**Kick-off: miniature two-arm surgical robot**

Surgical research and training centres want to practise belly surgery through a single opening, in rooms too small for a floor-standing machine. They need a hand-sized robot that goes in whole: a body with a steerable camera and two arms of six driven axes each, worked from a console. We plan 50 a year.

**Fits**
- It passes a port with a 52 mm round opening. The port's soft lip seals on a smooth, convex body, at least 130 mm of it below the clamp.
- Our table-rail clamp grips two opposite sides near the top. Each jaw has two ribs, just under 4 mm high and 16 mm long, 6 mm apart, and bites 0.4 mm.
- Supply from the console is 24 V, 60 W.

**Performance**
- 5 N at the tool tip in any direction, 125 mm or more from the shoulder joint; 10 N of grip.
- Shoulders turn at 100°/s. Elbows fold by 130°.
- The camera looks 80° to each side, in two planes. It comes out for wiping and goes back mid-procedure, while the belly holds 2 kPa of gas.
- Both tools carry monopolar cautery, up to 2.5 kV peak.
- The arms hold their pose when the power is cut.
- Under 1 kg without tethers, so that one hand can place it.

**Environment**
- Blood, saline and 37 °C. Nothing that may touch tissue passes 43 °C, the limit that IEC 60601-1 sets for long contact.

**Making**
- Factory cost aim: €18,000 each. First-year tooling: €3,000 in all.
- A small instrument-making shop builds it. It taps single-start threads only, and its gear cutter feeds only straight across a blank.

## Design

**What 5 N at the tip asks of each joint**

I set the arm at 56.5 mm from shoulder to elbow and 85.3 mm from elbow to tip, 141.8 mm in all. I estimate 46 g for an upper arm and 44 g for a forearm with its tool.

- Pitch: 5 N × 0.142 m, plus 0.06 N m for the arm's weight, is 0.77 N m.
- Yaw: its axis lies 3 mm further in, so 0.79 N m with the body lying level.
- Elbow: 5 N × 0.085 m, plus weight, is 0.44 N m.
- Roll, with the elbow square: 0.45 N m.
- Tool roll: 5 N on a needle held 10 mm off the axis is 0.05 N m.

**Everything through one 52 mm opening**

The body is egg-shaped, 45 × 37.2 mm, with the camera's channel in its nose. That section fits a 47 mm circle. The arms hang side by side. Each upper arm is 22.5 mm wide but 25.2 mm deep, so for entry both roll by 90° and lie with their widths in line. Body and arms then fit a circle of about 47 mm.

**Where the shoulder motors go**

A motor that gives 0.8 N m through a small gear train is 10 mm across and 46 mm long. The turret below the body is 25 mm tall, so it cannot hold one, and the upper arm is full. Wire ropes from the body would leave the turret empty, but a 10 mm drum pulls 0.77 / 0.005 = 154 N. In a 0.3 mm wire that is about 2,180 MPa, and a rope that bears it wants a larger drum. So the motors stand in the body and shafts lead down.

Both shoulder gearmotors give 0.15 N m. Yaw passes two spur pairs, 2:1 and 3:1: 0.15 × 6 × 0.94 = 0.85 N m. Pitch goes down a shaft inside the hollow yaw shaft, through a 33:14 spur pair, a mitre pair and a 2.5:1 helical pair: 0.15 × 5.89 × 0.87 = 0.77 N m. The pitch shaft also twists the turret, with the pitch torque / 2.5, so a slanting pull at full stretch asks yaw for 5 × √(0.145² + 0.057²) + 0.06 = 0.84 N m. At 100°/s the pitch motor runs at 16.7 × 256 × 5.89 = 25,000 rpm, and at 35,000 while yaw turns as fast.

The yaw shaft runs in two 8 × 12 bearings, 17.5 mm apart. A side push of 5 N on a hanging arm loads them with about 48 and 53 N. Each shoulder motor's pinion has two bearings of its own, so the gearhead's shaft carries torque only.

The turret's outline limits the helical wheel to 11.5 mm. I estimate 1,550 MPa of contact stress at rated torque, so I treat the pair as a wear part.

**Roll and elbow in one upper arm**

For roll, an 8 mm gearmotor walks a 9-tooth pinion round a 46-tooth gear that is fast to the shoulder link: 0.1 × 5.11 × 0.94 = 0.48 N m.

A 6 mm gearmotor gives 0.03 N m, so the elbow would need more than 15:1 after it. With a 9-tooth pinion of module 0.3, that is a wheel 40 mm across. A worm does 19:1 in one mesh and resists back-driving. Motor, gearhead and worm in line take 21 + 11.5 + 15.2 = 47.7 mm, and the arm's frame is 42.3 mm long. So the motor lies beside the gearhead, joined by three small spur gears. I estimate 0.08 N m at the worm, and 0.08 × 19 × 0.43 = 0.65 N m at the elbow.

The worm wheel is phosphor bronze. The shop cannot cut a throat, so the wheel is hobbed straight and lapped hollow with a copy of its worm. It too is highly stressed.

**A live tool in an earthed arm**

Two 6 mm gearmotors lie head to tail in the forearm. One rolls the tool: 0.03 × 2.67 × 0.9 = 0.07 N m. The other turns an M1.6 screw whose nut shuts both jaws. I estimate 111 N on the nut, where 87 N gives 14 N at the tips. A multi-start thread would be quicker, but the shop taps none, so the full 60° takes about 2.1 s.

The cautery reaches the tool through two contact rings. The frame, the nose plate and the tool's tube are PPSU, so the rings face solid plastic: 0.55 mm of air and 0.6 mm of wall toward the motors. Each arm's lead is coaxial, its core rated 4 kV peak, with a screen because it runs beside the bus cable.

**A camera that comes out under gas**

The camera is a 5.6 mm tube that drops through the body. Motors in its tip would make it thicker, so two gearmotors in its handle wind four pull wires: 0.1 × 1.45 / 2.15 = 0.067 N m, about 0.045 after friction. A duckbill valve closes when the tube leaves, and an O-ring seals while it is in. A steel guide tube walls the channel off from the drives. Two latches hold the handle.

**What fifty a year and €3,000 of tooling allow**

There are eight different nylon covers. Even at €4,000 a mould they would cost €32,000, so all are sintered in PA12, most with walls of 0.8 to 1.6 mm. The one moulded piece is the camera's small silicone bending sleeve.

The frame blocks are milled from 6061. In steel they would weigh 2.9 times as much, against the 1 kg limit. Gears in the dry body are case-hardened 16MnCr5; most of those in the arms are hardened 420 stainless. The mitre gears are bought from stock, because cutting bevels is a trade of its own. Motors, bearings, seals and the camera module are bought too.

**Boards and cables**

Seven equal boards drive two motors each, and one master board feeds them 9 V. A bus cable and a cautery lead leave the body behind each turret, loop to the upper arm and bridge the elbow. Eight angle sensors serve the four larger joints of each arm. Tool roll, jaws and camera have motor sensors only, so the controller stores their counts when the stop button is pressed.

**Putting it together and opening it**

The bearing block takes its shafts and gears first, then the motor block is lowered on. Spine, boards and floor follow, and the body's cover slides down over them. Each turret closes round its shaft in two halves. Each arm is wired and tested before its covers go on, then one cross screw holds it to the shoulder. For service, the camera and two cap screws come out, the floor's silicone is cut, and the cover slides up along the tether.

**Check against the brief**

- Port, 52 mm: met by the rigid parts, about 47 mm. The cable loops stand out and must be tucked in; to be tested.
- Smooth body, 130 mm: met, 150 mm from the top of the camera's slope to the clamp's notches.
- Clamp: met, with notches 4 × 16 mm, 0.4 mm deep, 6 mm apart.
- Supply: met, 24 V at 2.5 A is 60 W. The 9 V rail gives 36 W, so not every motor can run at full power together.
- 5 N at 125 mm: torque met at every axis; yaw needs about 0.75 N m there and has 0.85, pitch needs 5 × 0.125 + 0.06 = 0.69 and has 0.77. The elbow needs at most 0.44 and has 0.65; roll, with the tip then 72 mm off its axis, needs 0.38 and has 0.48. At the full 142 mm yaw and pitch need 0.84 and 0.77, which leaves yaw almost nothing, and pitch nothing, for the friction of their seals. The life of the helical pair and the worm wheel is to be tested. Their 1,550 and 740 MPa are more than hardened stainless and bronze bear for long, so their hours at full load, and a way to replace them in bonded joints, must be worked out before release.
- Grip, 10 N: 14 N by estimate with the jaws nearly shut. On tissue 3 mm thick the slots' lever shrinks from 7.9 to 5.6 mm, and the full 111 N on the nut gives 14 × 111 / 87 × 5.6 / 7.9 = 12.7 N; to be tested. Wide open, only about 3 N is left, so thick tissue is held weakly: 10 N ends at about 9° a jaw, or 5.7 mm at the tips. The buyer has yet to say how thick a tissue needs it; for more, the jaw drive must be stronger. The slots stay straight: an even lever would be 3.6 mm, with 8 N at every opening.
- Shoulder speed: met by rating, 140 and 143°/s for one axis at a time. When both turn at once, the pitch motor must also follow the turret. Either gearmotor turns at 140 × 6 = 840°/s, so with yaw at 100°/s a 3:1 spur pair would leave pitch only (840 / 3 − 100) / 2.5 = 72°/s, and 34:14 teeth 98. The 33:14 pair leaves (840 × 14 / 33 − 100) / 2.5 = 103°/s. It pays for that in torque, so speed and torque are both tight and must be measured on a loaded arm.
- Elbow fold: met, 150°. Camera: met, 90° each way, while the arms are spread out of its path.
- Gas at 2 kPa, with the camera in and out: to be tested.
- Cautery, 2.5 kV: to be tested on every arm at 3 kV. One core an arm means monopolar tools only.
- Pose without power: to be tested. There are no brakes and no hand release, so a bent elbow straightens only under power. That could trap the robot in the belly when the mains fails, so the console must be plugged into a bought medical uninterruptible supply of the double-conversion kind. It takes over without a gap, or the motor counts would be lost, and carries the console's own draw and the robot's 60 W for ten minutes, to open the jaws and straighten camera and arms; to be tested by pulling the mains plug while the arms move. If a drive or the console itself dies, a wider cut may be the only way out, so a surgeon must stand ready to make one. That hazard stays open: each elbow needs a hand release, which isn't in the model yet, and the buyer's view of such a cut isn't in either.
- Mass, under 1 kg: 0.9 kg is specified but not shown; the weights of all pieces must be added up.
- 43 °C: to be tested at the camera's tip, which may stand 6 °C above the body. A camera module of 0.07 W would put it 9 °C above, at about 46 °C by estimate. The one chosen gives off 0.035 W, for 37 + 9 / 2 = 41.5 °C, at some cost in picture. That must be measured with the light on, and until then the tip must not rest on tissue. The arms rely on thermistors that limit the motors' duty; to be tested.
- Cost, €18,000, and tooling, €3,000: not costed; quotes are needed, also for the sleeve's mould and the gear cutters. Printed covers, stock mitre gears and one driver board for all places help.

The turrets' slots and the elbows' forks stay open to fluid and need careful cleaning, by a method still to be worked out. Whether the seals keep blood and saline out elsewhere, and whether the turrets' 303 steel and the 420 of links and jaws pit, must be tested in warm saline. Some play in pitch lies after its sensor. Each yaw sensor also sees the other arm's magnet, which has to be calibrated out. The forearm frame's walls beside its motors are only 0.6 mm thick.

design.py (build123d, millimetres) builds the pieces and their assembly, and ends with product, the parts list, where each made piece names the folder of its shop programs. Part 1 of 5:

FILE: design.py
"""Miniature two-arm surgical robot: a body with a steerable camera and two arms of six driven axes each."""
import functools
import math
from collections import namedtuple

from build123d import *


# Left and right are as seen from the front. Arm pieces lie along X, with Z toward the outside of the elbow.
LEFT, RIGHT = -1, 1
SIDES = (LEFT, RIGHT)
UP, DOWN, AHEAD, BACK, PLUS_Y, MINUS_Y = (0, 0, 1), (0, 0, -1), (1, 0, 0), (-1, 0, 0), (0, 1, 0), (0, -1, 0)
BODY_HEIGHT = 140.3  # underside of the body above the lower jaw's tip

# Pose and ranges: yaw forward from sideways, pitch outward from hanging, elbow from straight, each jaw from shut
POSE = {LEFT: dict(yaw=21, pitch=56, roll=-31, elbow=84.5, tool=118, jaw=5),
        RIGHT: dict(yaw=35.5, pitch=46.5, roll=-9, elbow=72, tool=40, jaw=5)}
RANGE = dict(yaw=(-90, 90), pitch=(-40, 90), roll=(-90, 90), elbow=(0, 150), jaw=(0, 30), camera=(-90, 90))
# The arms and the camera share their room: an axis has its whole range with its own arm posed so; for a shoulder, the other arm is spread
CLEARING = dict(yaw=dict(pitch=0, roll=-90, elbow=60), pitch=dict(yaw=65, roll=-45, elbow=60), roll=dict(yaw=0, pitch=70), elbow=dict(yaw=-60, pitch=70))
SPREAD = dict(yaw=-20, pitch=90, elbow=0)

# Fits and standard parts
LEAD, BREAK = 0.3, 0.15  # lead-in of seats; broken edge of small turned pieces
BOND = 0.03  # play of a bonded seat
FITTED, FLOOR_HOLE = 1.7, 2.4  # ISO 273: a fine hole for M1.6; a medium one for M2
PITCHES = {1.6: 0.35, 2: 0.4}
CLEAR = {1.6: 1.8, 2: 2.2}
HEADS = {1.6: (3, 1.6, 1.5), 2: (3.8, 2, 1.5)}  # ISO 4762: head, height, key
SINK, COUNTERSINK = {1.6: 3.3, 2: 4.2}, {1.6: 0.7, 2: 0.9}  # diameter of a counterbore; depth of a countersink
PRESS, SLIP = 0.01, 0.02  # a bearing is pressed into its seat, and its journal slips in and is bonded
POSITION, PLACE = 0.025, 0.035  # close tolerances: the zone of a round feature; plus or minus, on a face
SEAL_PRESS = 0.1  # a rubber-cased seal is this much over its seat
Bearing = namedtuple("Bearing", "code bore od width ring lip seat journal")  # ring: outside of the inner ring; lip: hole behind the outer ring
BEARINGS = B1, B3, B3_HEAVY, B3_WIDE, B4, B5, B7, B8 = [Bearing(*size, size[2] - PRESS, size[1] - SLIP) for size in (
    ("681", 1, 3, 1, 1.7, 2.3), ("MR63", 3, 6, 2, 4.1, 4.8), ("618/3", 3, 7, 2, 4.3, 5.6), ("693", 3, 8, 3, 4.8, 6.4), ("MR74", 4, 7, 2, 5.2, 5.8),
    ("MR85", 5, 8, 2, 6.2, 6.8), ("MR117", 7, 11, 2.5, 8.6, 9.4), ("MR128", 8, 12, 2.5, 10, 10.8))]
THRUST_D, THRUST_L, THRUST_WASHER = 6, 2.8, 0.9  # thrust ball bearing F3-6M
Motor = namedtuple("Motor", "d length gearhead shaft flat reach nose")  # flat: from the axis; nose: hole for its bearing boss
MOTOR10, MOTOR8 = Motor(10, 46.2, 20.2, 2, 0.8, 4.2, B3.lip), Motor(8, 38, 16, 1.5, 0.55, 4.2, 5)
MOTOR8_SHORT = MOTOR8._replace(reach=2.5)
SIDE_EXIT, LEAD_ROOT = 3.5, (2.5, 0.8, 0.3)  # its flex lead leaves the side of the case, this far from the rear face; root: width, thickness, height
MOTOR6, BARE6 = Motor(6, 32, 12, 1.5, 0.55, 2.8, 4), Motor(6, 21, 0, 1, 0.4, 1.5, 0)
GEARHEAD, GEARHEAD_RATIO = Motor(8, 11.5, 11.5, 1.5, 0.55, 2.8, B3.lip), 125
MAGNET_D, MAGNET_H = 3, 1
DOWEL_D = 2  # m6 in H7, and shut in at both ends
PEG_D, PEG_H = 2, 1.5  # locating pegs, milled from the solid where no wall would hold a pressed dowel
DRIVER_L, DRIVER_W, BOARD_T, DRIVER_HOLE = 34, 12, 0.8, 11  # the hole lies this far from the near end
BUS_PLUG, SENSOR_PADS, MOTOR_PLUG, PLUG_RISE = (3.3, 0), (3.3, 5), (29.4, 3.3), 0.6  # on the driver board
SENSOR_NOSE, SENSOR_TAIL, SENSOR_W, SENSOR_LEAD, SENSOR_RISE = 2.5, 6.2, 5, 5, 1.4  # from the chip; rise: from the board's face to the magnet
SENSOR_CORNER, SENSOR_PLAY = 1.3, 0.05  # it lies in a pocket that is milled with the seats of its axis
SENSOR_RELIEF = (1.9, 1.2)  # half width and depth of the channel that clears its solder joints
MASTER_L, MASTER_W, MASTER_T, MASTER_HOLES = 66, 32, 1.6, (60, 17)
MASTER_POWER, MASTER_HOST, MASTER_CAMERA = (24, 2.3), (24, -7.3), (-3, 12.9)  # its sockets
MASTER_ARMS, MASTER_DRIVERS, MASTER_RISE = (-24.2, 5.2), (-17.4, 5.2), 1.4
BOARD_PAD, BOARD_LIFT, BOARD_THREAD = 3.4, 0.3, 2.8

# Gears, 20 degrees; bore and flat are the shaft's; hub: diameter and length behind the teeth; topped: share of the module turned off the tips;
# recess: diameter and depth of a counterbore in the other face
# Every mesh, the worm and the jaw screw are packed with a medical PFPE grease.
BACKLASH, CLOSE_BACKLASH = 0.08, 0.05  # of the module, on each gear; the close one in the turret, where no sensor sees the play
Gear = namedtuple("Gear", "module teeth shift width bore flat hub helix thinned topped recess", defaults=(0, 0, None, 0, BACKLASH, 0, None))
FLAT3, FLAT4, FLAT7, FLAT8, AXLE_D, AXLE_FLAT, WHEEL_FLAT = 1.2, 1.6, 3.15, 3.55, 4, 1.6, 2.05
SHOULDER_PINION = Gear(0.4, 12, 0.3, 4)
COUNTER_WHEEL = Gear(0.4, 24, -0.3, 3.6, 3, FLAT3, (4, 0.5))
COUNTER_PINION = Gear(0.4, 12, 0.3, 6.6)
YAW_GEAR = Gear(0.4, 36, -0.3, 6.2, 8, FLAT8, (9.8, 0.3), recess=(11, 2.2))  # its rim stands round the yaw nut
PITCH_PINION = Gear(0.4, 14, 0.3, 4)
PITCH_GEAR = Gear(0.4, 33, 0.2, 3.6, 3, FLAT3, (4, 0.5))  # its shift gives this pair the same centres as the yaw gear's
HELICAL_PINION = Gear(0.3, 14, 0.55, 4.6, helix=15, thinned=CLOSE_BACKLASH)
HELICAL_WHEEL = Gear(0.3, 35, 0.1, 4.3, AXLE_D, AXLE_FLAT, helix=-15, thinned=CLOSE_BACKLASH, recess=(4.2, 1.4))  # a land of the axle centres it in the recess
ROLL_PINION = Gear(0.3, 9, 0.35, 3.2, topped=0.08)
ROLL_GEAR = Gear(0.3, 46, -0.35, 3, 4, FLAT4, (5.1, 0.4))
TRANSFER_PINION = Gear(0.3, 10, 0.4, 1.2, BARE6.shaft, BARE6.flat)
TRANSFER_IDLER = Gear(0.3, 10, 0.4, 1.4)
TRANSFER_GEAR = Gear(0.3, 25, -0.3, 1.2, BARE6.shaft, BARE6.flat)
WORM_WHEEL = Gear(0.5, 19, 0, 3.4, 5, WHEEL_FLAT, helix=6.25)
TOOL_PINION = Gear(0.3, 12, 0.3, 2, MOTOR6.shaft, MOTOR6.flat)
TOOL_IDLER = Gear(0.3, 18, 0.1, 2.3, DOWEL_D)
TUBE_GEAR = Gear(0.3, 32, -0.1, 2, 7, FLAT7, (8.4, 0.3))
JAW_PINION = Gear(0.3, 22, -0.4, 2, MOTOR6.shaft, MOTOR6.flat)  # its tips run 0.4 clear of the forearm cap's printed wall
JAW_GEAR = Gear(0.3, 29, 0.4, 2, 3, FLAT3, (4, 0.3))
MITRE_MODULE, MITRE_TEETH, MITRE_D, MITRE_HUB, MITRE_SEAT, MITRE_BACK = 0.6, 14, 8.8, 6, 2.8, 5.3  # seat and back: from the apex
WORM_D, WORM_L, WORM_TIP = 4.6, 5, 0.38  # pitch diameter, length, width of the groove's floor: 0.07 of backlash
LAP_STOCK = 0.12  # the hob leaves this on each flank of the worm wheel


def pitch_radius(gear):
    return gear.module * gear.teeth / 2 / math.cos(math.radians(gear.helix))


def tip_radius(gear):
    return pitch_radius(gear) + gear.module * (1 + gear.shift - gear.topped)


def centres(a, b):
    return pitch_radius(a) + pitch_radius(b) + a.module * (a.shift + b.shift)


def polar(origin, distance, angle):
    return origin[0] + distance * math.cos(math.radians(angle)), origin[1] + distance * math.sin(math.radians(angle))


def between(a, to_a, b, to_b):
    """The place at to_a from a and to_b from b, on the left of the way from a to b."""
    span = math.dist(a, b)
    turn = math.acos((to_a ** 2 + span ** 2 - to_b ** 2) / (2 * to_a * span))
    return polar(a, to_a, math.degrees(math.atan2(b[1] - a[1], b[0] - a[0]) + turn))


# Body, from its underside
BODY_W, BODY_NOSE, BODY_BACK, BODY_CORNER, BODY_L = 45, -19.7, 17.5, 10.5, 174
BODY_ARCS = ((10, 13), (30, 40))  # radius and end angle of the ridge and of the cheek beside it
BODY_WALL, BODY_FLOOR, FRAME_INSET, FRAME_FRONT = 1.2, 3, 1.4, -11.6
SLOPE_FOOT, SLOPE_TOP = -11, 11  # camera exit: where it meets the underside, and its height at the ridge
CLAMP_NOTCHES, NOTCH_W, NOTCH_H, NOTCH_DEPTH = (163.5, 169.5), 16, 4, 0.4  # for the table-rail clamp
CAP_TOP, CAP_SPIGOT, CAP_CHEEKS, SLEEVE_PLAY, NOSE_H, NOSE_BACK = 188, 4, 12.5, 0.2, 17, -12.2
CAP_FLARE = ((BODY_L, 0), (177, 1), (180.5, 2.4), (184, 3), (187, 3), (CAP_TOP, 2))  # height, and how far it stands out
SPAN, CAMERA_Y = 12, -15.3
BUS_D, LEAD_D, TETHER_D, CABLE_PLAY = 2.2, 1.6, 5, 0.2
LEAD_CORE_D, LEAD_WIRE_D, LEAD_BEND = 1.2, 0.3, 3.5 * LEAD_D  # the cautery lead is coaxial: its one core, that core's conductor, the radius of its bends
DUCT_W, DUCT_Y, BUS_EXIT, LEAD_EXIT = 10.4, 13.6, (1.4, 14.9), (3.9, 14.9)
CAP_SCREW, CAP_SEAT, TETHER_Y = (7, -2), 179, 12.4
FLOOR_SCREWS, FLOOR_PLAY, FLOOR_SLOT, NECK_SEAL = ((-6, 10), (6, 10), (0, -7)), 0.1, 0.25, (13, 2)  # seal: diameter, width
SEAL_BOSS_D, SLIT_W, TONGUE_TOP, TONGUE_BACK = 15, 4, 6, -11.3  # the floor's tongue shuts the slit behind the camera's guide
BOOT_NECK, BOOT_D, BOOT_L = 6.5, 8, 14

# Shoulder drives, right half
BLOCK_TOP, DECK, FLANGE_TOP, MOTOR_BLOCK_TOP = 23, 39, 46, 86
YAW_AT = (SPAN, 0)
COUNTER_AT = polar(YAW_AT, centres(YAW_GEAR, COUNTER_PINION), 228)
YAW_MOTOR_AT = polar(COUNTER_AT, centres(COUNTER_WHEEL, SHOULDER_PINION), 88)
PITCH_MOTOR_AT = polar(YAW_AT, centres(PITCH_GEAR, PITCH_PINION), 90)
PINION_LIP, PINION_SPAN, PITCH_BOSS_D, PITCH_BOSS_FOOT = 0.8, 9, 12, 34.4  # each motor pinion runs in two bearings of its own
PINION_FOOT = PINION_LIP + PINION_SPAN + B4.width  # from the motor's face
YAW_MOTOR_FACE, PITCH_MOTOR_FACE = DECK + PINION_FOOT, PITCH_BOSS_FOOT + PINION_FOOT
PILLAR, PILLAR_D, BACK_PILLAR, BACK_PILLAR_D, PILOT_D, PILOT_H = (14, -9.3), 3.7, (0, 10.6), 4.8, 3.2, 1
SENSOR_BAY, BAY_WEB, BAY_FRONT, BAY_NOTCH = (11.5, 16.1), 4.6, -8.2, (19.2, 2, 6.2)  # between the yaw bearings, away from the steel gears
RING_MAGNET, RING_MAGNET_Z, YAW_SENSOR_AT = (14, 8, 4), 11.8, (SPAN, 10)
YAW_GEAR_Z = BLOCK_TOP + YAW_GEAR.hub[1]
NUT_SEAT = YAW_GEAR_Z + YAW_GEAR.width - YAW_GEAR.recess[1]
YAW_TOP, YAW_FOOT, NECK_D, YAW_THREAD = 29.8, -7.4, 10, (8, 0.5)
NUT_D, NUT_H, NUT_SLOT, PITCH_RING, YAW_BORE = 10.6, 2.4, (1.6, 0.7), (3, 1, 4.7, 1.3), 3.4  # O-ring bore, cord, groove, width
PITCH_SENSOR_Z, MAGNET_COLLAR_D = DECK + 0.5, 4
PITCH_TOP = PITCH_SENSOR_Z - BOARD_T - SENSOR_RISE - MAGNET_H
COUNTER_SEAT = DECK - COUNTER_WHEEL.hub[1] - COUNTER_WHEEL.width
TOWER_FRONT, TOWER_NOTCH, TOWER_SIDE, TOWER_CHEEK, CHANNEL = -8.9, (11.8, -5.2), 14.2, 3.9, (6, 8.2)
BODY_DRIVER_Y, BODY_DRIVER_Z, SENSOR_NOTCH = -2.4, 93, (16.2, 2.3)
SPINE_W, SPINE_T, SPINE_FOOT, SPINE_SCREWS, SPINE_THREAD, SPINE_HEAD = 22, 3, 68, (72, 82), 3.6, (26, 6)  # its screws go in between the yaw motors
MASTER_Z, MASTER_LIFT, MASTER_BOSS = 133, 3, 4.6

# Turret: X the way the arm swings out, Y toward the screw heads, from the underside of the body
TURRET_D, TURRET_TOP, TURRET_FOOT, TURRET_EDGE = 19.5, -1.2, -26.2, 0.5
TURRET_CHIN = ((6, TURRET_FOOT), (TURRET_D / 2, -23.2))
TURRET_SCREWS, TURRET_SEAT = ((6.7, -6.2), (-6.7, -6.2), (-6.7, -19.6)), 2.2
TURRET_DOWEL, KEY_DOWELS, SPLIT_Y, SPLIT_Z = (-6.7, -13.4), ((-4.4, -3), (4.4, -3)), 1.4, -9.6  # the key dowels lie in grooves of the yaw shaft
APEX_Z = YAW_FOOT - 0.3 - MITRE_BACK
PITCH_AT = polar((0, APEX_Z), centres(HELICAL_PINION, HELICAL_WHEEL), -68)
LINK_T, LINK_Y, LINK_DROP, LINK_EYE, SLOT_TOP = 2.5, 2.7, 3.3, 3, -15
BOSS_D, BOSS_FROM, BOSS_TO, BOSS_SCREW, SPIGOT_L = 6.4, 8.3, 14.4, 11.5, 5
AXLE_L, AXLE_FROM, WHEEL_Y = 9, -4.4, -0.85  # between the bearings
AXLE_LAND_D, AXLE_LAND = HELICAL_WHEEL.recess[0] - SLIP, WHEEL_Y - HELICAL_WHEEL.width / 2 + HELICAL_WHEEL.recess[1] - AXLE_FROM
MITRE_ROOM, MITRE_POCKET = MITRE_D / 2 + 0.3, (9.2, 4.6)
CROSS_FROM, CROSS_TO = -MITRE_ROOM, MITRE_BACK + 0.1  # both bearings stand clear of the mitres' teeth

# Upper arm, from the foot of the pitch axis on the roll axis
UPPER_FROM, UPPER_TO, UPPER_W, UPPER_IN, UPPER_OUT, UPPER_R = 15, 62.7, 22.5, -8.2, 17, 9.5
ARM_WALL, ARM_INSET, RIM_ROUND = 0.8, 1, 0.5
ELBOW_X, ELBOW_Z, LOBE_R = 56.5, -1.5, 6.7
SCOOP_R = 13
SCOOP = ((24.5, -9.4), (29.8, -6.8), (34, -4.7), (38.4, -2.6), (42, -1.3), (45.6, -0.8), (47.8, -1.9), (49, -4.5), (51, -9.4))
WINDOW_X, WINDOW_L, WINDOW_W, WINDOW_LEAN, WINDOW_DEPTH = 35.5, 3.5, 1.2, 52, 0.7
# Inside the upper arm
END_CAP_T, ROLL_FROM, JOINT_X, ELBOW_TO, CHEEK_FROM, END_WALL = 1.45, 20.1, 35.5, 62.4, 51, 60.3
ROLL_BACK_BEARING, CUP_D, CUP_H, CUP_FLATS, CUP_STUD, CUP_RELIEF = 27.8, 5.2, 1.7, 4.5, 3.3, 1.3
ROLL_SENSOR_X = ROLL_BACK_BEARING + B4.width + CUP_H + SENSOR_RISE
ROLL_MOTOR_AT = polar((0, 0), centres(ROLL_GEAR, ROLL_PINION), 134)
PINION_STUB, PINION_TAIL, PINION_FLAT = (2, 1), 1.2, 0.75  # diameter and length of the roll pinion's journal; its tail has two flats
COUPLING_FROM = ROLL_FROM - 0.3
ROLL_MOTOR_FACE = COUPLING_FROM + PINION_TAIL + MOTOR8_SHORT.reach
ROLL_LEAD_X, ROLL_LEAD_ANGLE = ROLL_MOTOR_FACE + MOTOR8_SHORT.length - SIDE_EXIT, 140  # the lead's root faces the open side of the elbow block's trough
WORM_AT = (2.9, ELBOW_Z + pitch_radius(WORM_WHEEL) + WORM_D / 2)
ELBOW_MOTOR_AT, SEAT_GAP = (0.3, 13), 3.7  # the motor's seat is open by this gap toward the shell
TRANSFER_IDLER_AT = between(WORM_AT, centres(TRANSFER_GEAR, TRANSFER_IDLER), ELBOW_MOTOR_AT, centres(TRANSFER_PINION, TRANSFER_IDLER))
TRANSFER_DEPTH, THRUST_LIP, BLOCK_GRIP = 1.8, 0.6, 12
WORM_FROM = JOINT_X + GEARHEAD.length + 0.2
THRUST_FROM = WORM_FROM + B3.width + THRUST_LIP
SHIM_D, SHIM_T, WORM_PLAY, CAP_GAP = 5, 0.2, 0.02, 0.2  # the shim is chosen to give the worm's nose this play; its far bearing stands this gap off the cap
WORM_LEAD = 2 * math.pi * pitch_radius(WORM_WHEEL) / WORM_WHEEL.teeth
BLOCK_SCREWS, BLOCK_PEGS = ((-6.6, 11.8), (-8.5, 0.6)), ((-4.2, 13.3), (-5.9, 0.1))
CAP_SCREWS, END_CAP_SCREW = ((-1.6, 10.3), (8.25, 1.5)), (-0.6, 12.4)  # the lower cap screw's tip leaves the way of the axle's bearing free
UPPER_FLAT, UPPER_BOARD_X, UPPER_BOARD_Z, GROOVE, GROOVE_MOUTH = 7.4, 19.5, 4.5, (4.1, 10.6), 2
ROLL_STEPS, ROLL_LEDGE = ((27, -4.7), (31.5, -2.2)), (3.4, -3.3)  # the block rises over the scoop; a ledge stays beside the roll sensor
FORK, FORK_TOP, WHEEL_SLOT, WHEEL_POCKET = (-2.6, 0), 2.8, (1.1, 4.8), 5.1  # the link's fork is wet, the wheel's slot is dry; the pocket's half length
ELBOW_LINK_T, ELBOW_LINK_Y, ELBOW_SEATS = 2.2, sum(FORK) / 2, (-3.7, 5.1)  # seats: the inner faces of the axle's bearings
AXLE_CORD, AXLE_GLAND, AXLE_LIP = 0.5, 0.4, 0.4  # an O-ring in each cheek of the fork: cord, depth of its gland, the wall before it
RAMP_ANGLE, RAMP_RISE = 30, 0.25  # the axle's lead-ins for the wheel's O-ring begin 0.15 under that ring's bore, and end before its gland
RAMP_FOOT, RAMP_L = AXLE_D / 2 - RAMP_RISE, RAMP_RISE / math.tan(math.radians(RAMP_ANGLE))
ELBOW_AXLE_FROM = ELBOW_SEATS[0] - B3.width + 0.7  # the rest of that bearing's bore centres the magnet's holder
ELBOW_MAGNET_D, HOLDER_POCKET, HOLDER_FLOOR, ELBOW_SENSOR_RISE = 2, 2.05, 0.4, 1.3  # the shell leaves the board no room further out
ELBOW_MAGNET_Y = ELBOW_AXLE_FROM - HOLDER_FLOOR - MAGNET_H
ELBOW_SENSOR_Y = ELBOW_MAGNET_Y - ELBOW_SENSOR_RISE
TIP_GAP, SIDE_GAP, LINK_GAP = 0.4, 0.5, 0.6  # from the printed covers to the wheel's tips; to the sides of wheel and link, where the rib's play counts too
LINK_WAY = (ELBOW_LINK_Y - ELBOW_LINK_T / 2 - LINK_GAP, ELBOW_LINK_Y + ELBOW_LINK_T / 2 + LINK_GAP)
WHEEL_WAY, WHEEL_ROOM = (WHEEL_SLOT[0] - 0.2, WORM_AT[0] + WORM_WHEEL.width / 2 + SIDE_GAP), tip_radius(WORM_WHEEL) + TIP_GAP
HEEL_FROM, HEEL_NOTCH, HEEL_SIDES, STRAP_TO, STRAP_RIB = 44, (46, -0.9), (LINK_WAY[0] - 1, WHEEL_WAY[1] + 1), WHEEL_WAY[1] + 0.9, -4.3  # of the scoop cover
SADDLE = max(z for _, z in SCOOP) + ARM_WALL + 0.25
UPPER_BUS_AT, UPPER_LEAD_AT, WORM_CAP_T, CUP_THREAD, ROLL_COLLAR_D = (5.7, 11.9), (5, 14.1), 1.2, 4.6, 5.95
ROLL_RING, ROLL_RING_X = (5, 0.6, 6, 0.8), UPPER_FROM + 0.7  # O-ring bore, cord, the end cap's bore, width of the groove
LEAD_SLOT_Z, POCKET_TOP = WORM_AT[1] + B3.od / 2 + 0.8, ELBOW_Z + tip_radius(WORM_WHEEL) + 0.3

# Forearm, from the foot of the elbow axis on the tool axis
TOOL_OFFSET, FORE_FROM, CAP_TO, WAIST_TO, TAPER_FROM, FORE_TO = 1.6, 10, 16.5, 26, 50, 55
FORE_W, FORE_IN, FORE_OUT, FORE_R_IN, FORE_R_OUT, WAIST = 22, -10, 14.5, 10.5, 9, 0.8
RIM_D, RIM_H = 15, 1.6  # round the foot of the collar
CAP_ROWS = ((FORE_FROM, 1.1, -7.6), (13, WAIST, -8.4), (CAP_TO, WAIST, FORE_IN + WAIST))  # place, inset, inner side
CAP_SEAM = 0.3  # the shell's rim is bevelled for a bead of silicone
CAP_ROUND, VENT_X = 0.6, 14.9
TAPER_ROWS = ((52.4, 0.5, 12.6), (FORE_TO, 2.8, 10.2))  # place, inset, outer side
FORE_BUS_AT, SLANT, PORT_X, PORT_D = (-2.6, 10.4), (1, 1, 0), 11.9, 1.4  # the bus enters the cap's face at a slant
# Inside the forearm
FOOT_T, FOOT_R, CAP_WALL_TO, FRAME_FROM, FRAME_TO = 2.4, 2, 13.6, 16.3, 48.8
POSTS, POST_D, POST_PLAY, POST_THREAD, ELBOW_EYE, ELBOW_NECK = ((6.6, -TOOL_OFFSET), (-6.6, -TOOL_OFFSET), (0, 6.8)), 3.2, 0.4, 7.8, 3.2, 5
JAW_MOTOR_AT = polar((0, 0), centres(JAW_GEAR, JAW_PINION), 44)
TOOL_MOTOR_AT = (-JAW_MOTOR_AT[0], JAW_MOTOR_AT[1])
TOOL_IDLER_AT = between(TOOL_MOTOR_AT, centres(TOOL_PINION, TOOL_IDLER), (0, 0), centres(TUBE_GEAR, TOOL_IDLER))
IDLER_PIN_L, IDLER_PIN_IN = 8, 2.9  # the idler's pin is pressed into the nose plate, and reaches this far into the frame
FORE_FLAT, FORE_BOARD_X, FORE_SCREW_X, SHELL_THREAD, SCREW_PAD = 9, 14.4, 20.3, 3.8, 3.6
SPLINE_FRONT_BEARING, SPLINE_TO, SPLINE_AF, SPLINE_DEPTH, SPLINE_MOUTH, SPLINE_POINT = 22.3, 28.4, 1.7, 3, 2.2, 0.7
SOCKET_D, SPLINE_HEAD = 4, 5.6
TUBE_FROM, TUBE_TO, TUBE_SEAT_D, TUBE_HEAD, TUBE_THREAD, TUBE_GEAR_X, KEY_AF, KEY_FROM, KEY_TO = 28.8, 60, 6.2, 57.1, (9, 0.5), 49, 3.1, 30, 32.6
NOSE_FROM, NOSE_FACE, NOSE_TO, NOSE_R, NOSE_BOSS_D, NOSE_SCREW, NOSE_PEG = 51.3, 54.2, 56.9, 6.5, 10.6, (7.6, 0.3), (5.9, -3.4)
NOSE_RING, LIP_SEAL = (7, 0.8, 8.3, 1.1), (9, 1.4)  # O-ring bore, cord, groove, width; seal diameter, width
SHANK_RING, ROD_RING = (5, 0.6, 5.95, 0.9), (2, 0.5, 2.8, 0.7)
RINGS_X, RING_D, RING_W, RING_BORE, RING_ROOM = (37, 39.8), 7, 2.2, TUBE_SEAT_D + 0.1, 8.1
LEAF_L, LEAF_W, LEAF_PRESS = 4.8, 1, 0.11
BRUSH_T, BRUSH_W, BRUSH_FROM, BRUSH_TO, BRUSH_PRESS, HOLDER_TO = 0.3, 1.4, -7.2, 1.2, 0.18, -5.2
BRUSH_Z = BRUSH_PRESS - RING_D / 2
HOLDER_FROM_X, HOLDER_TO_X, HOLDER_FOOT, HOLDER_TOP, NOSE_SEAT = RINGS_X[0] - 3.6, RINGS_X[1] + 2.6, -4.4, -0.9, FRAME_TO + 2
# The cautery lead falls through the cap, runs level in a lane of the frame between motor and post, and falls again to the brushes
LANE_Y, LANE_Z, LANE_FROM, LANE_TO, LANE_FALL = -7.8, 1, 15.7, 22.5, 30
CAP_STRAIGHT, CAP_TURN = 4.3, 45  # back from the lane: so far up the first fall it turns out sideways, by this angle, toward the elbow's loop
SCREENED_FALL = 3.5  # the screen ends this far down the second fall
CORE_TO, CORE_Y, CORE_Z = RINGS_X[0] - BRUSH_W / 2 - 0.1, -6.8, BRUSH_Z - BRUSH_T - LEAD_WIRE_D / 2
SCREEN_END = polar((LANE_TO, LANE_Z), SCREENED_FALL, -LANE_FALL)
FALL_FOOT = (LANE_TO + (LANE_Z - CORE_Z) / math.tan(math.radians(LANE_FALL)), CORE_Z)
LANE_FLOOR, CORE_FLOOR = LANE_Y + (LEAD_D + CABLE_PLAY) / 2, CORE_Y + (LEAD_CORE_D + CABLE_PLAY) / 2
FIRST_FALL = Pos(LANE_FROM, LANE_Y, LANE_Z) * Rot(0, LANE_FALL, 0)  # from its foot, with X along it

# Tool
SHANK_D, SHANK_PLAY, FLANGE_D, FLANGE_T, HEAD_D, HEAD_TO, CLEVIS_W, CLEVIS_FROM = 5, 0.05, 8.3, 0.8, 7.4, 68.6, 3.6, 60.5
COLLAR_FROM, COLLAR_TO, COLLAR_D, COLLAR_TIP_D, FLUTES, FLUTE_D, FLUTE_DEPTH = 55.6, 65.5, 13, 9.4, 10, 2.5, 0.75
PIVOT_X, PIVOT_D, PIVOT_L, JAW_L, JAW_W, JAW_T, JAW_HUB, JAW_ROOT, JAW_BOW = 66.5, 1.2, 6, 18.8, 4, 1.3, 1.4, 4.4, 0.7
JAW_WINDOW, TOOTH_PITCH, TOOTH_R, TOOTH_DEPTH, JAW_TEETH = (12, 2.6), 1.1, 0.55, 0.3, 11
# Inside the tool
PIN_D, PIN_L, CAM_PIN_D, PIN_SHUT, SLOT_ANGLE, TONGUE_T, TAIL_T, TAIL_R, JAW_PLAY = 1, 2.5, 1.5, 4.2, 28, 0.8, 1.34, 1.3, 0.03
TAIL_RAIL = ((-2.3, 1.5, 1.6), (-4.3, 0.7, 1.5))  # the side of the slot that shuts the jaw: place and radius of its two corners
PIVOT_PLAY = 0.1  # of a jaw on its pin
SLOT_TRAVEL, SPACER_D, TAIL_ROOM = (-2, RANGE["jaw"][1] + 2), 1.8, (8.2, 61.6, 63.6)  # the slots run on 0.3 past shut; room: diameter, from, to
ROD_D, ROD_THREAD, ROD_FROM, ROD_TO, ROD_COLLAR_D, TOOL_BORE, TOOL_BORE_FROM = 2, 1.6, SPLINE_TO - SPLINE_DEPTH + 0.2, 56.4, 3.4, 3.5, 46
ROD_LAND, BUSH_FROM, BUSH_L, BUSH_PIN = 2.5, 47, 2.4, 1.65  # the thrust land's diameter; the pins' distance from the axis
BUSH_MIDDLE, ROD_THREAD_FROM = BUSH_FROM + BUSH_L / 2, BUSH_FROM + BUSH_L + 0.9
NUT_L, NUT_TONGUE, NUT_THREAD, NUT_NOSE = 10, 3.9, 4.9, 1.35  # from its pin

# Camera, from the underside of the body
CAMERA_D, CAMERA_BORE, GUIDE_D, GUIDE_BORE = 5.6, 4.8, 6, 5.8
SLOPE_LEAN, GUIDE_TO = (BODY_NOSE - SLOPE_FOOT) / SLOPE_TOP, BODY_L + 1.5
TUBE_END, FERRULE_L, FERRULE_SPIGOT, BEND_L, MIDDLE_L, TIP_L = -22.3, 2.2, 1.5, 5.5, 2.2, 22.6
BEND_WAIST, BEND_RIBS, TIP_SEAM = 5.2, 3, (0.8, 0.5, 0.08)  # seam: from the end, width, depth
BEND_TOP = TUBE_END - FERRULE_L
BEND_FOOT = BEND_TOP - 2 * BEND_L - MIDDLE_L
TIP_FOOT = BEND_FOOT - FERRULE_L - TIP_L
HANDLE_W, HANDLE_FRONT, HANDLE_BACK, HANDLE_R, HANDLE_WALL, HANDLE_NECK = 36, -22, 8, 9, 1.6, 262
HANDLE_HEAD = ((268, -22, 9, 36, 9), (274, -22, 11.5, 36, 9), (280, -22, 13, 36, 9), (286, -21.5, 13.5, 35.5, 9),
               (292, -19, 12.5, 34, 9), (297, -14.5, 11, 31, 8.5), (301, -8, 9.5, 25, 7))  # height, front, back, width, radius
KEYPAD_W, KEYPAD_FROM, KEYPAD_TO, KEYPAD_T, GRIP_PANEL = 16, 190, 280, 0.5, (196, 262, -7, 1)
LATCH_Y, LATCH_W, LATCH_T, LATCH_L, LATCH_REACH, BARB = -10.5, 4.6, 2.1, 14, 6, 0.9
HANDLE_BOOT_AT, KEYPAD_TAIL = (0, 2, HANDLE_HEAD[-1][0]), KEYPAD_TO - 21.5
# Inside the camera and its socket
LUMEN_D, WIRE_D, WIRE_RADIUS, WIRE_HOLE, LENS_D, LENS_LIP, MODULE_L, BACKBONE = 1.6, 0.3, 1.45, 0.5, 4, 0.5, 16, (2.3, 0.3)
BEND_BORE, CUFF_D, CUFF_BORE, CUFF_L = 4.1, 4.9, 3.8, 1.2
KEY_PIN_D, KEY_PIN_L, KEY_PIN_Y, KEY_PIN_OUT, KEY_FLARE, LATCH_FLARE = 3, 16, CAMERA_Y + 7.2, 10, (2.5, 3.5), 1  # flare: to each side, deep
CARRIER_D, CARRIER_LUG, CARRIER_LUG_W, CARRIER_H, CARRIER_LUG_H, CARRIER_TURN, DETENT, STAR = 9.4, 11.2, 3, 5, 1.6, 50, 0.3, (8, 1.8, 1.2)
VALVE_D, VALVE_FLANGE, VALVE_SQUEEZE, VALVE_L, CAMERA_RING = 7.4, 1.5, 0.3, 6.5, (5.5, 1, 7.2, 1.4)
RING_LEAD_ANGLE, FRONT_LEAD_D, BUTT_LEAD_D, SOCKET_LEAD_D = 20, 5.1, 5.2, 5.3  # the lead-ins for the camera's O-ring begin at these diameters
CHASSIS_FOOT, CHASSIS_TOP, CHASSIS_W, CHASSIS_FRONT, CHASSIS_BACK, CHASSIS_BAY = 202, 256, 26, -11, 2, 10.6
CAPSTAN_TOP, CAPSTAN_AT, CAPSTAN_D, CAPSTAN_RIM, CAPSTAN_L, ANCHOR_D, ANCHOR_RADIUS = 216, (6.2, -4.5), 4, 6.4, 5, 0.6, 2.45
RIM_T, ANCHOR_ANGLES, CRIMP_D, CRIMP_L = 0.8, (250, 290), 1, 1.5

BAY_FLOOR, CAPSTAN_Z, CAPSTAN_MOTOR_FACE, FOOT_LIP = CHASSIS_FOOT + 4, CAPSTAN_TOP - 0.1, CAPSTAN_TOP + 3, (5.4, 0.8)  # the lip behind the lower bearing: hole, depth
CAPSTAN_SHOULDER, CAPSTAN_NECK, CAPSTAN_SOCKET, CAPSTAN_RELIEF = (5, 0.3), 2.5, 5, 1.6  # shoulder and neck stand above the upper rim; the socket's length; the hole behind it
CAPSTAN_FOOT = CAPSTAN_Z - BAY_FLOOR + B3.width
MOUTH_R, MOUTH_ANGLE = CAPSTAN_D / 2, 20  # the wires leave the camera's tube over this bell mouth
WIRE_GUIDE_D, WIRE_GUIDE_Y, WIRE_GUIDE_Z, WIRE_GUIDE_EDGE, HANDLE_SCREW, HANDLE_BOARD_Z = 3, -13, 210, 4.5, (7, 195), 254
LIGHT_D, LIGHT_L, LIGHT_AT, LIGHT_OUTLET = 5, 12, (8, -16), 3.5  # the light lies in the chassis, which takes its heat


# ---------------------------------------------------------------- features

def steps(start, *lengths, chamfer=BREAK, inside=False):
    """The (radius, z) outline through (diameter, end) steps, its sharp edges chamfered. A diameter of 0 is solid."""
    points, sign = [], -1 if inside else 1
    for k, (d, end) in enumerate(lengths):
        r = d / 2
        before = sign * (r - lengths[k - 1][0] / 2) if k else 9
        after = sign * (r - lengths[k + 1][0] / 2) if k + 1 < len(lengths) else 9
        a, b = (min(chamfer, rise - 0.2, (end - start) / 3) if d and rise > 0.29 else 0 for rise in (before, after))
        points += [(r - sign * a, start), (r, start + a)] if a else [(r, start)]
        points += [(r, end - b), (r - sign * b, end)] if b else [(r, end)]
        start = end
    return points


def drill_point(d):
    return d / 2 / math.tan(math.radians(59))


Round = namedtuple("Round", "outside inside", defaults=(None,))


def plain_round(start, *lengths, bore=(), chamfer=BREAK):
    return Round(steps(start, *lengths, chamfer=chamfer), steps(start, *bore, chamfer=chamfer, inside=True) if bore else None)


def turned(shape, on=Plane.XY, mode=Mode.ADD):
    """Revolves an outline about the Z of a plane."""
    inside = shape.inside or [(0, shape.outside[0][1]), (0, shape.outside[-1][1])]
    corners = [*shape.outside, *inside[::-1]]
    corners = [p for p, q in zip(corners, corners[1:] + corners[:1]) if math.dist(p, q) > 1e-6]
    revolve(Face(Wire.make_polygon([on.from_local_coords((r, 0, z)) for r, z in corners])), Axis(on.origin, on.z_dir), mode=mode)


def bore(at, way, *lengths, lead=LEAD, point=False, through=False):
    """A stepped hole through (diameter, depth) steps, with a lead-in; through: one at the far end as well."""
    outline, start = [], 0
    for d, depth in lengths:
        outline, start = outline + [(d / 2, start), (d / 2, depth)], depth
    (first, _), (last, _) = outline[0], outline[-1]
    if lead:
        outline[:1] = [(first + lead, 0), (first, lead)]
    if through and lead:
        outline[-1:] = [(last, start - lead), (last + lead, start)]
    if point:
        outline.append((0, start + drill_point(2 * last)))
    turned(Round(outline), Plane(at, z_dir=way), Mode.SUBTRACT)


def tapped(at, way, d, depth):
    """A blind thread, drilled two pitches deeper."""
    bore(at, way, (d, depth), (d - PITCHES[d], depth + 2 * PITCHES[d]), lead=0, point=True)


def slab(x, y, z, mode=Mode.SUBTRACT):
    """A block between two values on each axis."""
    (x0, x1), (y0, y1), (z0, z1) = sorted(x), sorted(y), sorted(z)
    with Locations(((x0 + x1) / 2, (y0 + y1) / 2, (z0 + z1) / 2)):
        Box(x1 - x0, y1 - y0, z1 - z0, mode=mode)


def post(at, way, d, length, mode=Mode.ADD):
    turned(Round([(d / 2, 0), (d / 2, length)]), Plane(at, z_dir=way), mode)


def peg(at, way):
    radius = (PEG_D - BOND) / 2
    turned(Round([(radius, 0), (radius, PEG_H - BREAK), (radius - BREAK, PEG_H)]), Plane(at, z_dir=way))


def peg_hole(at, way):
    bore(at, way, (PEG_D, PEG_H + 1), point=True)


def across(x):
    """The plane square to an arm, with the arm's Y and Z."""
    return Plane.YZ.offset(x)


def sideways(y):
    """The plane with X and Z, at y; it faces -Y."""
    return Plane.XZ.offset(-y)


def hull(*circles):
    """The outline stretched round (x, y, radius) circles, given anticlockwise."""
    lines = []
    for (x0, y0, r0), (x1, y1, r1) in zip(circles, circles[1:] + circles[:1]):
        out = math.degrees(math.atan2(y1 - y0, x1 - x0) - math.acos((r0 - r1) / math.hypot(x1 - x0, y1 - y0)))
        lines.append((polar((x0, y0), r0, out), polar((x1, y1), r1, out), out))
    with BuildSketch() as outline:
        with BuildLine():
            for (x, y, r), (_, arrive, a), (leave, onward, b) in zip(circles, lines[-1:] + lines, lines):
                ThreePointArc(arrive, polar((x, y), r, a + (b - a) % 360 / 2), leave)
                Line(leave, onward)
        make_face()
    return outline.sketch


def disc(at, radius):
    with BuildSketch() as outline:
        with Locations(at):
            Circle(radius)
    return outline.sketch


def window(x, y, radius):
    """A rounded rectangle between two values on each axis."""
    with BuildSketch() as outline:
        with Locations((sum(x) / 2, sum(y) / 2)):
            RectangleRounded(abs(x[1] - x[0]), abs(y[1] - y[0]), radius)
    return outline.sketch


def sensor_outline(play=0):
    """The angle sensor's board, from its chip."""
    return window((-SENSOR_NOSE - play, SENSOR_TAIL + play), (-SENSOR_W / 2 - play, SENSOR_W / 2 + play), SENSOR_CORNER)


def keyed_hole(d, flat, both=False):
    """A broached hole for a shaft with a flat toward +X, or with two flats."""
    with BuildSketch() as outline:
        Circle((d + BOND) / 2)
        with Locations(*[(side * (flat + BOND / 2 + d / 2), 0) for side in ((1, -1) if both else (1,))]):
            Rectangle(d, 2 * d, mode=Mode.SUBTRACT)
    return outline.sketch


def socket_span(motor):
    """The broached part of a socket for a motor's shaft, from the motor's face; a round mouth leads to it."""
    end = motor.reach + 0.1
    return end - 1.6 * motor.shaft, end


def shaft_socket(motor, face, mouth):
    start, end = (face + z for z in socket_span(motor))
    bore((0, 0, mouth), UP, (motor.shaft + 0.05, start - mouth), (2 * motor.flat, end + 0.6 - mouth), lead=0, point=True)
    extrude(Plane.XY.offset(start) * keyed_hole(motor.shaft, motor.flat), end - start, mode=Mode.SUBTRACT)


def flat(depth, z0, z1, side=1):
    """A milled flat toward +X on a shaft along Z."""
    slab((side * depth, side * 10), (-10, 10), (z0, z1))


def hexagon(across_flats):
    with BuildSketch() as outline:
        RegularPolygon(across_flats / 2, 6, major_radius=False)
    return outline.sketch


def mill_hexagon(across_flats, z0, z1):
    extrude(Plane.XY.offset(z0) * (disc((0, 0), 2 * across_flats) - hexagon(across_flats)), z1 - z0, mode=Mode.SUBTRACT)


def flank(radius, teeth, module, thinned, shift=0, angle=math.radians(20), topped=0):
    """Radius and half angle of a tooth at its root, on the involute's middle, and at its tip."""
    base, root, tip = radius * math.cos(angle), radius + module * (shift - 1.25), radius + module * (shift + 1 - topped)
    involute = lambda a: math.tan(a) - a
    half = (math.pi / 2 + 2 * shift * math.tan(angle) - thinned) / teeth + involute(angle)
    return [(r, math.degrees(half - involute(math.acos(min(base / r, 1))))) for r in (root, (max(base, root) + tip) / 2, tip)]


def tooth_outline(gear, lapped=0):
    """The gear across its axis, a tooth on +X; lapped: so much is taken off each flank above the root."""
    angle = math.atan(math.tan(math.radians(20)) / math.cos(math.radians(gear.helix)))
    side, edges = flank(pitch_radius(gear), gear.teeth, gear.module, gear.thinned, gear.shift, angle, gear.topped), []
    side[1:] = [(r, a - math.degrees(lapped / pitch_radius(gear))) for r, a in side[1:]]
    for k in range(gear.teeth):
        rise, fall, onward = ([polar((0, 0), r, 360 * (k + n) / gear.teeth + way * a) for r, a in side] for n, way in ((0, -1), (0, 1), (1, -1)))
        edges += [Edge.make_three_point_arc(*rise), Edge.make_line(rise[2], fall[2]), Edge.make_three_point_arc(*fall[::-1]), Edge.make_line(fall[0], onward[0])]
    return Face(Wire(edges))


def teeth(gear, start=0):
    """The toothed rim from start along Z; a helical tooth lies on +X at half its width."""
    outline = Plane.XY.offset(start) * tooth_outline(gear)
    if gear.helix:
        twist = math.degrees(gear.width * math.tan(math.radians(gear.helix)) / pitch_radius(gear))
        add(Solid.extrude_linear_with_rotation(outline.rotate(Axis.Z, -twist / 2), (0, 0, start), (0, 0, gear.width), twist))
    else:
        extrude(outline, gear.width, dir=UP)


def hobbed(gear, both=False):
    """A gear with its teeth from Z = 0, its hub below, and a keyed or a running bore."""
    hub = gear.hub[1] if gear.hub else 0
    with BuildPart() as wheel:
        teeth(gear)
        if hub:
            post((0, 0, 0), DOWN, *gear.hub)
        if gear.flat:
            extrude(Plane.XY.offset(-hub) * keyed_hole(gear.bore, gear.flat, both), gear.width + hub, mode=Mode.SUBTRACT)
        else:
            bore((0, 0, 0), UP, (gear.bore + BOND, gear.width), lead=0)
        if gear.recess:
            bore((0, 0, gear.width), DOWN, gear.recess, lead=0)
    return wheel.part


def revolved(shape):
    with BuildPart() as piece:
        turned(shape)
    return piece.part


# ---------------------------------------------------------------- body

def body_section(inset=0, z=0):
    """Egg-shaped, with a rounded ridge in front."""
    with BuildSketch() as section:
        with BuildLine():
            point, start = (0, BODY_NOSE), 0
            for radius, end in (*BODY_ARCS, (None, 90)):
                radius = radius or (BODY_W / 2 - point[0]) / (1 - math.sin(math.radians(start)))
                centre = polar(point, radius, 90 + start)
                if start:
                    for side in SIDES:
                        ThreePointArc(*[(side * x, y) for x, y in (polar(centre, radius - inset, a - 90) for a in (start, (start + end) / 2, end))])
                else:
                    ThreePointArc(*[polar(centre, radius - inset, a - 90) for a in (-end, 0, end)])
                point, start = polar(centre, radius, end - 90), end
            corner = [polar((BODY_W / 2 - BODY_CORNER, BODY_BACK - BODY_CORNER), BODY_CORNER - inset, a) for a in (0, 45, 90)]
            for side in SIDES:
                Line((side * corner[0][0], point[1]), (side * corner[0][0], corner[0][1]))
                ThreePointArc(*[(side * x, y) for x, y in corner])
            Line(corner[2], (-corner[2][0], corner[2][1]))
        make_face()
    face = section.face()
    return Plane.XY.offset(z) * (face if face.normal_at().Z > 0 else -face)


def camera_exit():
    """The wedge that the sloped exit takes off the ridge."""
    with BuildSketch(Plane.YZ) as wedge:
        Polygon((SLOPE_FOOT, 0), (SLOPE_FOOT + 20 * SLOPE_LEAN, 20), (SLOPE_FOOT + 20 * SLOPE_LEAN - 5, 0), align=None)
    return wedge.sketch


def make_body_shell():
    """Bonded to the top cap: with the cap's two screws out and the floor's silicone cut, both slide up along the tether and bare the boards and drives."""
    with BuildPart() as notches:
        for z in CLAMP_NOTCHES:
            extrude(body_section(-1, z - NOTCH_H / 2), NOTCH_H)
        extrude(body_section(NOTCH_DEPTH), BODY_L, mode=Mode.SUBTRACT)
        slab((-BODY_W, BODY_W), (-NOTCH_W / 2, NOTCH_W / 2), (0, BODY_L), Mode.INTERSECT)
    with BuildPart() as shell:
        extrude(body_section() - body_section(BODY_WALL), BODY_L)
        extrude(body_section() & window((-BODY_W, BODY_W), (NOSE_BACK, -BODY_W), 1), NOSE_H)  # holds the camera's guide
        extrude(camera_exit(), BODY_W, both=True, mode=Mode.SUBTRACT)
        add(notches.part, mode=Mode.SUBTRACT)
        bore((0, CAMERA_Y, 0), UP, (GUIDE_D + 0.1, NOSE_H), lead=0)
        slab((-SLIT_W / 2, SLIT_W / 2), (CAMERA_Y, NOSE_BACK), (0, NOSE_H))
    return shell.part


def make_body_floor():
    """Bedded in silicone, it closes the shell from below and passes the arms' load to it"""
    pocket = SEAL_BOSS_D / 2 + FLOOR_PLAY
    with BuildSketch(Plane.XY.offset(BODY_FLOOR)) as pockets:  # the block's two bosses place it, the left one in a slot
        add(disc((SPAN, 0), pocket))
        add(hull((-SPAN - FLOOR_SLOT, 0, pocket), (FLOOR_SLOT - SPAN, 0, pocket)))
    with BuildPart() as floor:
        extrude(body_section(BODY_WALL + FLOOR_PLAY), BODY_FLOOR)
        slab((-BODY_W, BODY_W), (NOSE_BACK + FLOOR_PLAY, BODY_NOSE), (0, BODY_FLOOR))
        slab((FLOOR_PLAY - SLIT_W / 2, SLIT_W / 2 - FLOOR_PLAY), (CAMERA_Y, TONGUE_BACK), (0, TONGUE_TOP), Mode.ADD)
        bore((0, CAMERA_Y, 0), UP, (GUIDE_D + 2 * FLOOR_PLAY, TONGUE_TOP), lead=0)
        extrude(camera_exit(), BODY_W, both=True, mode=Mode.SUBTRACT)
        extrude(pockets.sketch, NECK_SEAL[1] + FLOOR_PLAY, dir=DOWN, mode=Mode.SUBTRACT)
        for side in SIDES:
            bore((side * SPAN, 0, BODY_FLOOR), DOWN, (NECK_D + 1, BODY_FLOOR), lead=0)
        for at in FLOOR_SCREWS:
            bore((*at, 0), UP, (SINK[2], HEADS[2][1]), (FLOOR_HOLE, BODY_FLOOR), lead=0)
        extrude(window((-DUCT_W / 2, DUCT_W / 2), (DUCT_Y, BODY_BACK + 2), 1.3), BODY_FLOOR, mode=Mode.SUBTRACT)  # the arms' cables are bedded in silicone here
    return floor.part


def frame_section(z):
    with BuildSketch() as section:
        add(body_section(FRAME_INSET))
        with Locations((0, FRAME_FRONT - 10)):
            Rectangle(BODY_W, 20, mode=Mode.SUBTRACT)
        add(window((-CHANNEL[0], CHANNEL[0]), (DUCT_Y, BODY_BACK + 5), 3.1), mode=Mode.SUBTRACT)
    return Plane.XY.offset(z) * section.sketch


def make_bearing_block():
    with BuildPart() as block:
        extrude(frame_section(BODY_FLOOR), BLOCK_TOP - BODY_FLOOR)
        extrude(Plane.XY.offset(BODY_FLOOR) * window((-SLIT_W, SLIT_W), (TONGUE_BACK + FLOOR_PLAY, BODY_NOSE), 3.1), TONGUE_TOP + 0.3 - BODY_FLOOR, mode=Mode.SUBTRACT)
        post((*BACK_PILLAR, BLOCK_TOP), UP, BACK_PILLAR_D, DECK - BLOCK_TOP)
        tapped((*BACK_PILLAR, DECK), DOWN, 2, 6)
        for side in SIDES:
            pillar = (side * PILLAR[0], PILLAR[1])
            post((*pillar, BLOCK_TOP), UP, PILLAR_D, DECK - BLOCK_TOP)
            post((*pillar, DECK), UP, PILOT_D - BOND, PILOT_H)
            tapped((*pillar, DECK + PILOT_H), DOWN, 2, 7)
            extrude(across(side * BAY_WEB) * window((BAY_FRONT, 30), SENSOR_BAY, 2.1), 20, dir=(side, 0, 0), mode=Mode.SUBTRACT)
            slab((side * BAY_NOTCH[0], side * BODY_W), BAY_NOTCH[1:], (SENSOR_BAY[1], BLOCK_TOP))  # the sensor's lead rises here
            bore((side * SPAN, 0, BLOCK_TOP), DOWN, (B8.seat, B8.width), (B8.lip, BLOCK_TOP - BODY_FLOOR))
            post((side * SPAN, 0, BODY_FLOOR), DOWN, SEAL_BOSS_D, NECK_SEAL[1])  # the neck seal's seat is bored with the bearing's
            bore((side * SPAN, 0, BODY_FLOOR - NECK_SEAL[1]), UP, NECK_SEAL, (B8.seat, NECK_SEAL[1] + B8.width), lead=0.2)
            bore((side * COUNTER_AT[0], COUNTER_AT[1], BLOCK_TOP), DOWN, (B3.seat, 2 * B3.width), (B3.lip, 2 * B3.width + 0.4), lead=0.2)
        for at in FLOOR_SCREWS:
            tapped((*at, BODY_FLOOR), UP, 2, 6)
    return block.part


def make_motor_block():
    with BuildSketch(Plane.XY.offset(FLANGE_TOP)) as reliefs:  # flats for boards and spine, ways for screwdriver and cables
        add(window((-CHANNEL[0], CHANNEL[0]), (CHANNEL[1], 30), 4.2))
        add(window((-30, 30), (TOWER_FRONT, -30), 1))
    with BuildSketch() as sensor_pocket:  # its nose is open to the seat of the yaw pinion's bearing
        add(sensor_outline(SENSOR_PLAY))
        add(window((YAW_MOTOR_AT[0] - SPAN, 0), (-SENSOR_CORNER, SENSOR_CORNER), 1))
    with BuildPart() as block:
        extrude(frame_section(DECK), MOTOR_BLOCK_TOP - DECK)
        extrude(reliefs.sketch, MOTOR_BLOCK_TOP - FLANGE_TOP, mode=Mode.SUBTRACT)
        bore((*BACK_PILLAR, FLANGE_TOP), DOWN, (CLEAR[2], FLANGE_TOP - DECK), lead=0)
        for side in SIDES:
            pitch_motor, yaw_motor, counter, pillar = ((side * x, y) for x, y in (PITCH_MOTOR_AT, YAW_MOTOR_AT, COUNTER_AT, PILLAR))
            for x, y in ((TOWER_SIDE, TOWER_CHEEK), TOWER_NOTCH):
                extrude(across(side * x) * window((y, -30), (FLANGE_TOP, 100), 2.1), 20, dir=(side, 0, 0), mode=Mode.SUBTRACT)
            extrude(Plane.XY.offset(DECK) * window((side * SENSOR_NOTCH[0], side * 30), (-SENSOR_NOTCH[1], SENSOR_NOTCH[1]), 1.3), FLANGE_TOP - DECK, mode=Mode.SUBTRACT)
            extrude(Plane((side * SPAN, 0, DECK), x_dir=(side, 0, 0), z_dir=UP) * sensor_pocket.sketch, PITCH_SENSOR_Z - DECK, mode=Mode.SUBTRACT)
            post((*pitch_motor, DECK), DOWN, PITCH_BOSS_D, DECK - PITCH_BOSS_FOOT)
            for at, face, foot in ((pitch_motor, PITCH_MOTOR_FACE, PITCH_BOSS_FOOT), (yaw_motor, YAW_MOTOR_FACE, DECK)):
                bore((*at, MOTOR_BLOCK_TOP), DOWN, (MOTOR10.d, MOTOR_BLOCK_TOP - face))
                bore((*at, foot), UP, (B4.seat, B4.width), (B3.od + 0.2, PINION_SPAN - 0.2), (B3.seat, PINION_FOOT - PINION_LIP), (MOTOR10.nose, PINION_FOOT), lead=0.2)
            bore((*counter, DECK), UP, (B3.seat, B3.width), (B3.lip, B3.width + 0.4), lead=0.2)
            bore((*pillar, DECK), UP, (PILOT_D, PILOT_H + 0.2), (CLEAR[2], FLANGE_TOP - DECK), lead=0)
            screw = (side * TOWER_SIDE, BODY_DRIVER_Y, BODY_DRIVER_Z - DRIVER_HOLE)
            post(screw, (side, 0, 0), BOARD_PAD, BOARD_LIFT)
            tapped((side * (TOWER_SIDE + BOARD_LIFT), *screw[1:]), (-side, 0, 0), 1.6, BOARD_THREAD)
        for z in SPINE_SCREWS:
            tapped((0, TOWER_FRONT, z), PLUS_Y, 2, SPINE_THREAD)
    return block.part


def make_spine():
    front = TOWER_FRONT - SPINE_T
    with BuildPart() as spine:
        slab((-SPINE_W / 2, SPINE_W / 2), (front, TOWER_FRONT), (SPINE_FOOT, BODY_L), Mode.ADD)
        slab((-SPINE_W / 2, SPINE_W / 2), (front, TOWER_FRONT + MASTER_LIFT), (MOTOR_BLOCK_TOP, MOTOR_BLOCK_TOP + 4), Mode.ADD)  # stands on the motor block
        slab((-SPINE_W / 2, SPINE_W / 2), (front, front + SPINE_HEAD[0]), (BODY_L - SPINE_HEAD[1], BODY_L), Mode.ADD)
        slab((-SPINE_W / 2, SPINE_W / 2), (front, TOWER_FRONT + MASTER_LIFT), (MASTER_Z + (MASTER_HOLES[0] - MASTER_BOSS) / 2, BODY_L), Mode.ADD)  # carries the board's upper end
        extrude(Plane.XY.offset(BODY_L) * hull((0, TETHER_Y, TETHER_D / 2 + 0.1), (0, BODY_BACK, TETHER_D / 2 + 0.1)), SPINE_HEAD[1], dir=DOWN, mode=Mode.SUBTRACT)  # the tether's jacket is potted here
        for z in SPINE_SCREWS:
            bore((0, front, z), PLUS_Y, (CLEAR[2], SPINE_T), lead=COUNTERSINK[2])
        for side in SIDES:
            bore((side * CAP_SCREW[0], CAP_SCREW[1], BODY_L), DOWN, (2, SPINE_HEAD[1]), lead=0)
            x, lower = side * MASTER_HOLES[1] / 2, MASTER_Z - MASTER_HOLES[0] / 2
            post((x, TOWER_FRONT, lower), PLUS_Y, MASTER_BOSS, MASTER_LIFT)
            for z in (lower, lower + MASTER_HOLES[0]):
                bore((x, TOWER_FRONT + MASTER_LIFT, z), MINUS_Y, (2, MASTER_LIFT + SPINE_T), lead=0)
    return spine.part


def make_top_cap():
    valve_seat, inset = CAP_TOP - CARRIER_H - VALVE_FLANGE + VALVE_SQUEEZE, BODY_WALL + SLEEVE_PLAY / 2
    with BuildPart() as cap:
        loft([body_section(-flare, z) for z, flare in CAP_FLARE], ruled=True)
        extrude(body_section(inset, BODY_L), -CAP_CHEEKS)  # two cheeks back the shell where the clamp grips it
        for y in (-1, 1):
            slab((-BODY_W, BODY_W), (y * (NOTCH_W / 2 + 0.5), y * BODY_W), (BODY_L - CAP_CHEEKS, BODY_L - CAP_SPIGOT))
        slab((-SPINE_W / 2 - 0.4, SPINE_W / 2 + 0.4), (BODY_NOSE, BODY_BACK), (BODY_L - CAP_CHEEKS, BODY_L))
        slab((-MASTER_W / 2 - 0.4, MASTER_W / 2 + 0.4), (BODY_NOSE, BODY_BACK), (BODY_L - CAP_CHEEKS, MASTER_Z + MASTER_L / 2 + 0.5))
        # camera socket: the carrier's lugs go in along X, turn under a ridge against the valve's spring, and rise behind it at their stop
        bore((0, CAMERA_Y, CAP_TOP), DOWN, (CARRIER_D + 0.3, CAP_TOP - valve_seat), (VALVE_D + 0.3, CARRIER_H + VALVE_L + 0.3), (GUIDE_D + 0.1, CAP_TOP - BODY_L), lead=0)
        groove = Plane((0, CAMERA_Y, CAP_TOP - CARRIER_H - DETENT - 0.1))
        for turn, height in ((0, CARRIER_H + DETENT + 0.1), (CARRIER_TURN / 2, CARRIER_LUG_H + 0.1), (CARRIER_TURN, CARRIER_LUG_H + DETENT + 0.1)):
            extrude(groove * Rot(0, 0, turn) * carrier_lugs(0.2), height, mode=Mode.SUBTRACT)
        # the handle's key pin finds this slot before the latches reach theirs
        half, (flare, depth) = KEY_PIN_D / 2 + 0.15, KEY_FLARE
        keyway = lambda z, more: Plane((0, KEY_PIN_Y, z)) * window((-half - more, half + more), (-half, half), 1)
        loft([keyway(CAP_TOP - KEY_PIN_OUT - 0.5, 0), keyway(CAP_TOP - depth, 0), keyway(CAP_TOP, flare)], ruled=True, mode=Mode.SUBTRACT)
        bore((0, TETHER_Y, CAP_TOP), DOWN, (BOOT_NECK, CAP_TOP - BODY_L), lead=0)
        for side in SIDES:
            bore((side * CAP_SCREW[0], CAP_SCREW[1], CAP_TOP), DOWN, (SINK[2], CAP_TOP - CAP_SEAT), (CLEAR[2], CAP_TOP - BODY_L), lead=0)
            wall, along = HANDLE_W / 2, (LATCH_Y - LATCH_W / 2 - 0.3, LATCH_Y + LATCH_W / 2 + 0.3)
            slot = (side * (wall - LATCH_T - BARB - 0.4), side * (wall + 0.1))
            slab(slot, along, (CAP_TOP - LATCH_REACH - 0.5, CAP_TOP))
            mouth = Face(Wire.make_polygon([(slot[0], y, CAP_TOP - z) for y, z in ((along[0] - LATCH_FLARE, 0), (along[0], 2), (along[1], 2), (along[1] + LATCH_FLARE, 0))]))
            extrude(mouth, abs(slot[1] - slot[0]), dir=(side, 0, 0), mode=Mode.SUBTRACT)
            slab((side * wall, side * BODY_W), along, (CAP_TOP - LATCH_REACH - 0.5, CAP_TOP - LATCH_REACH / 2))  # the latch catches in this window
    return cap.part
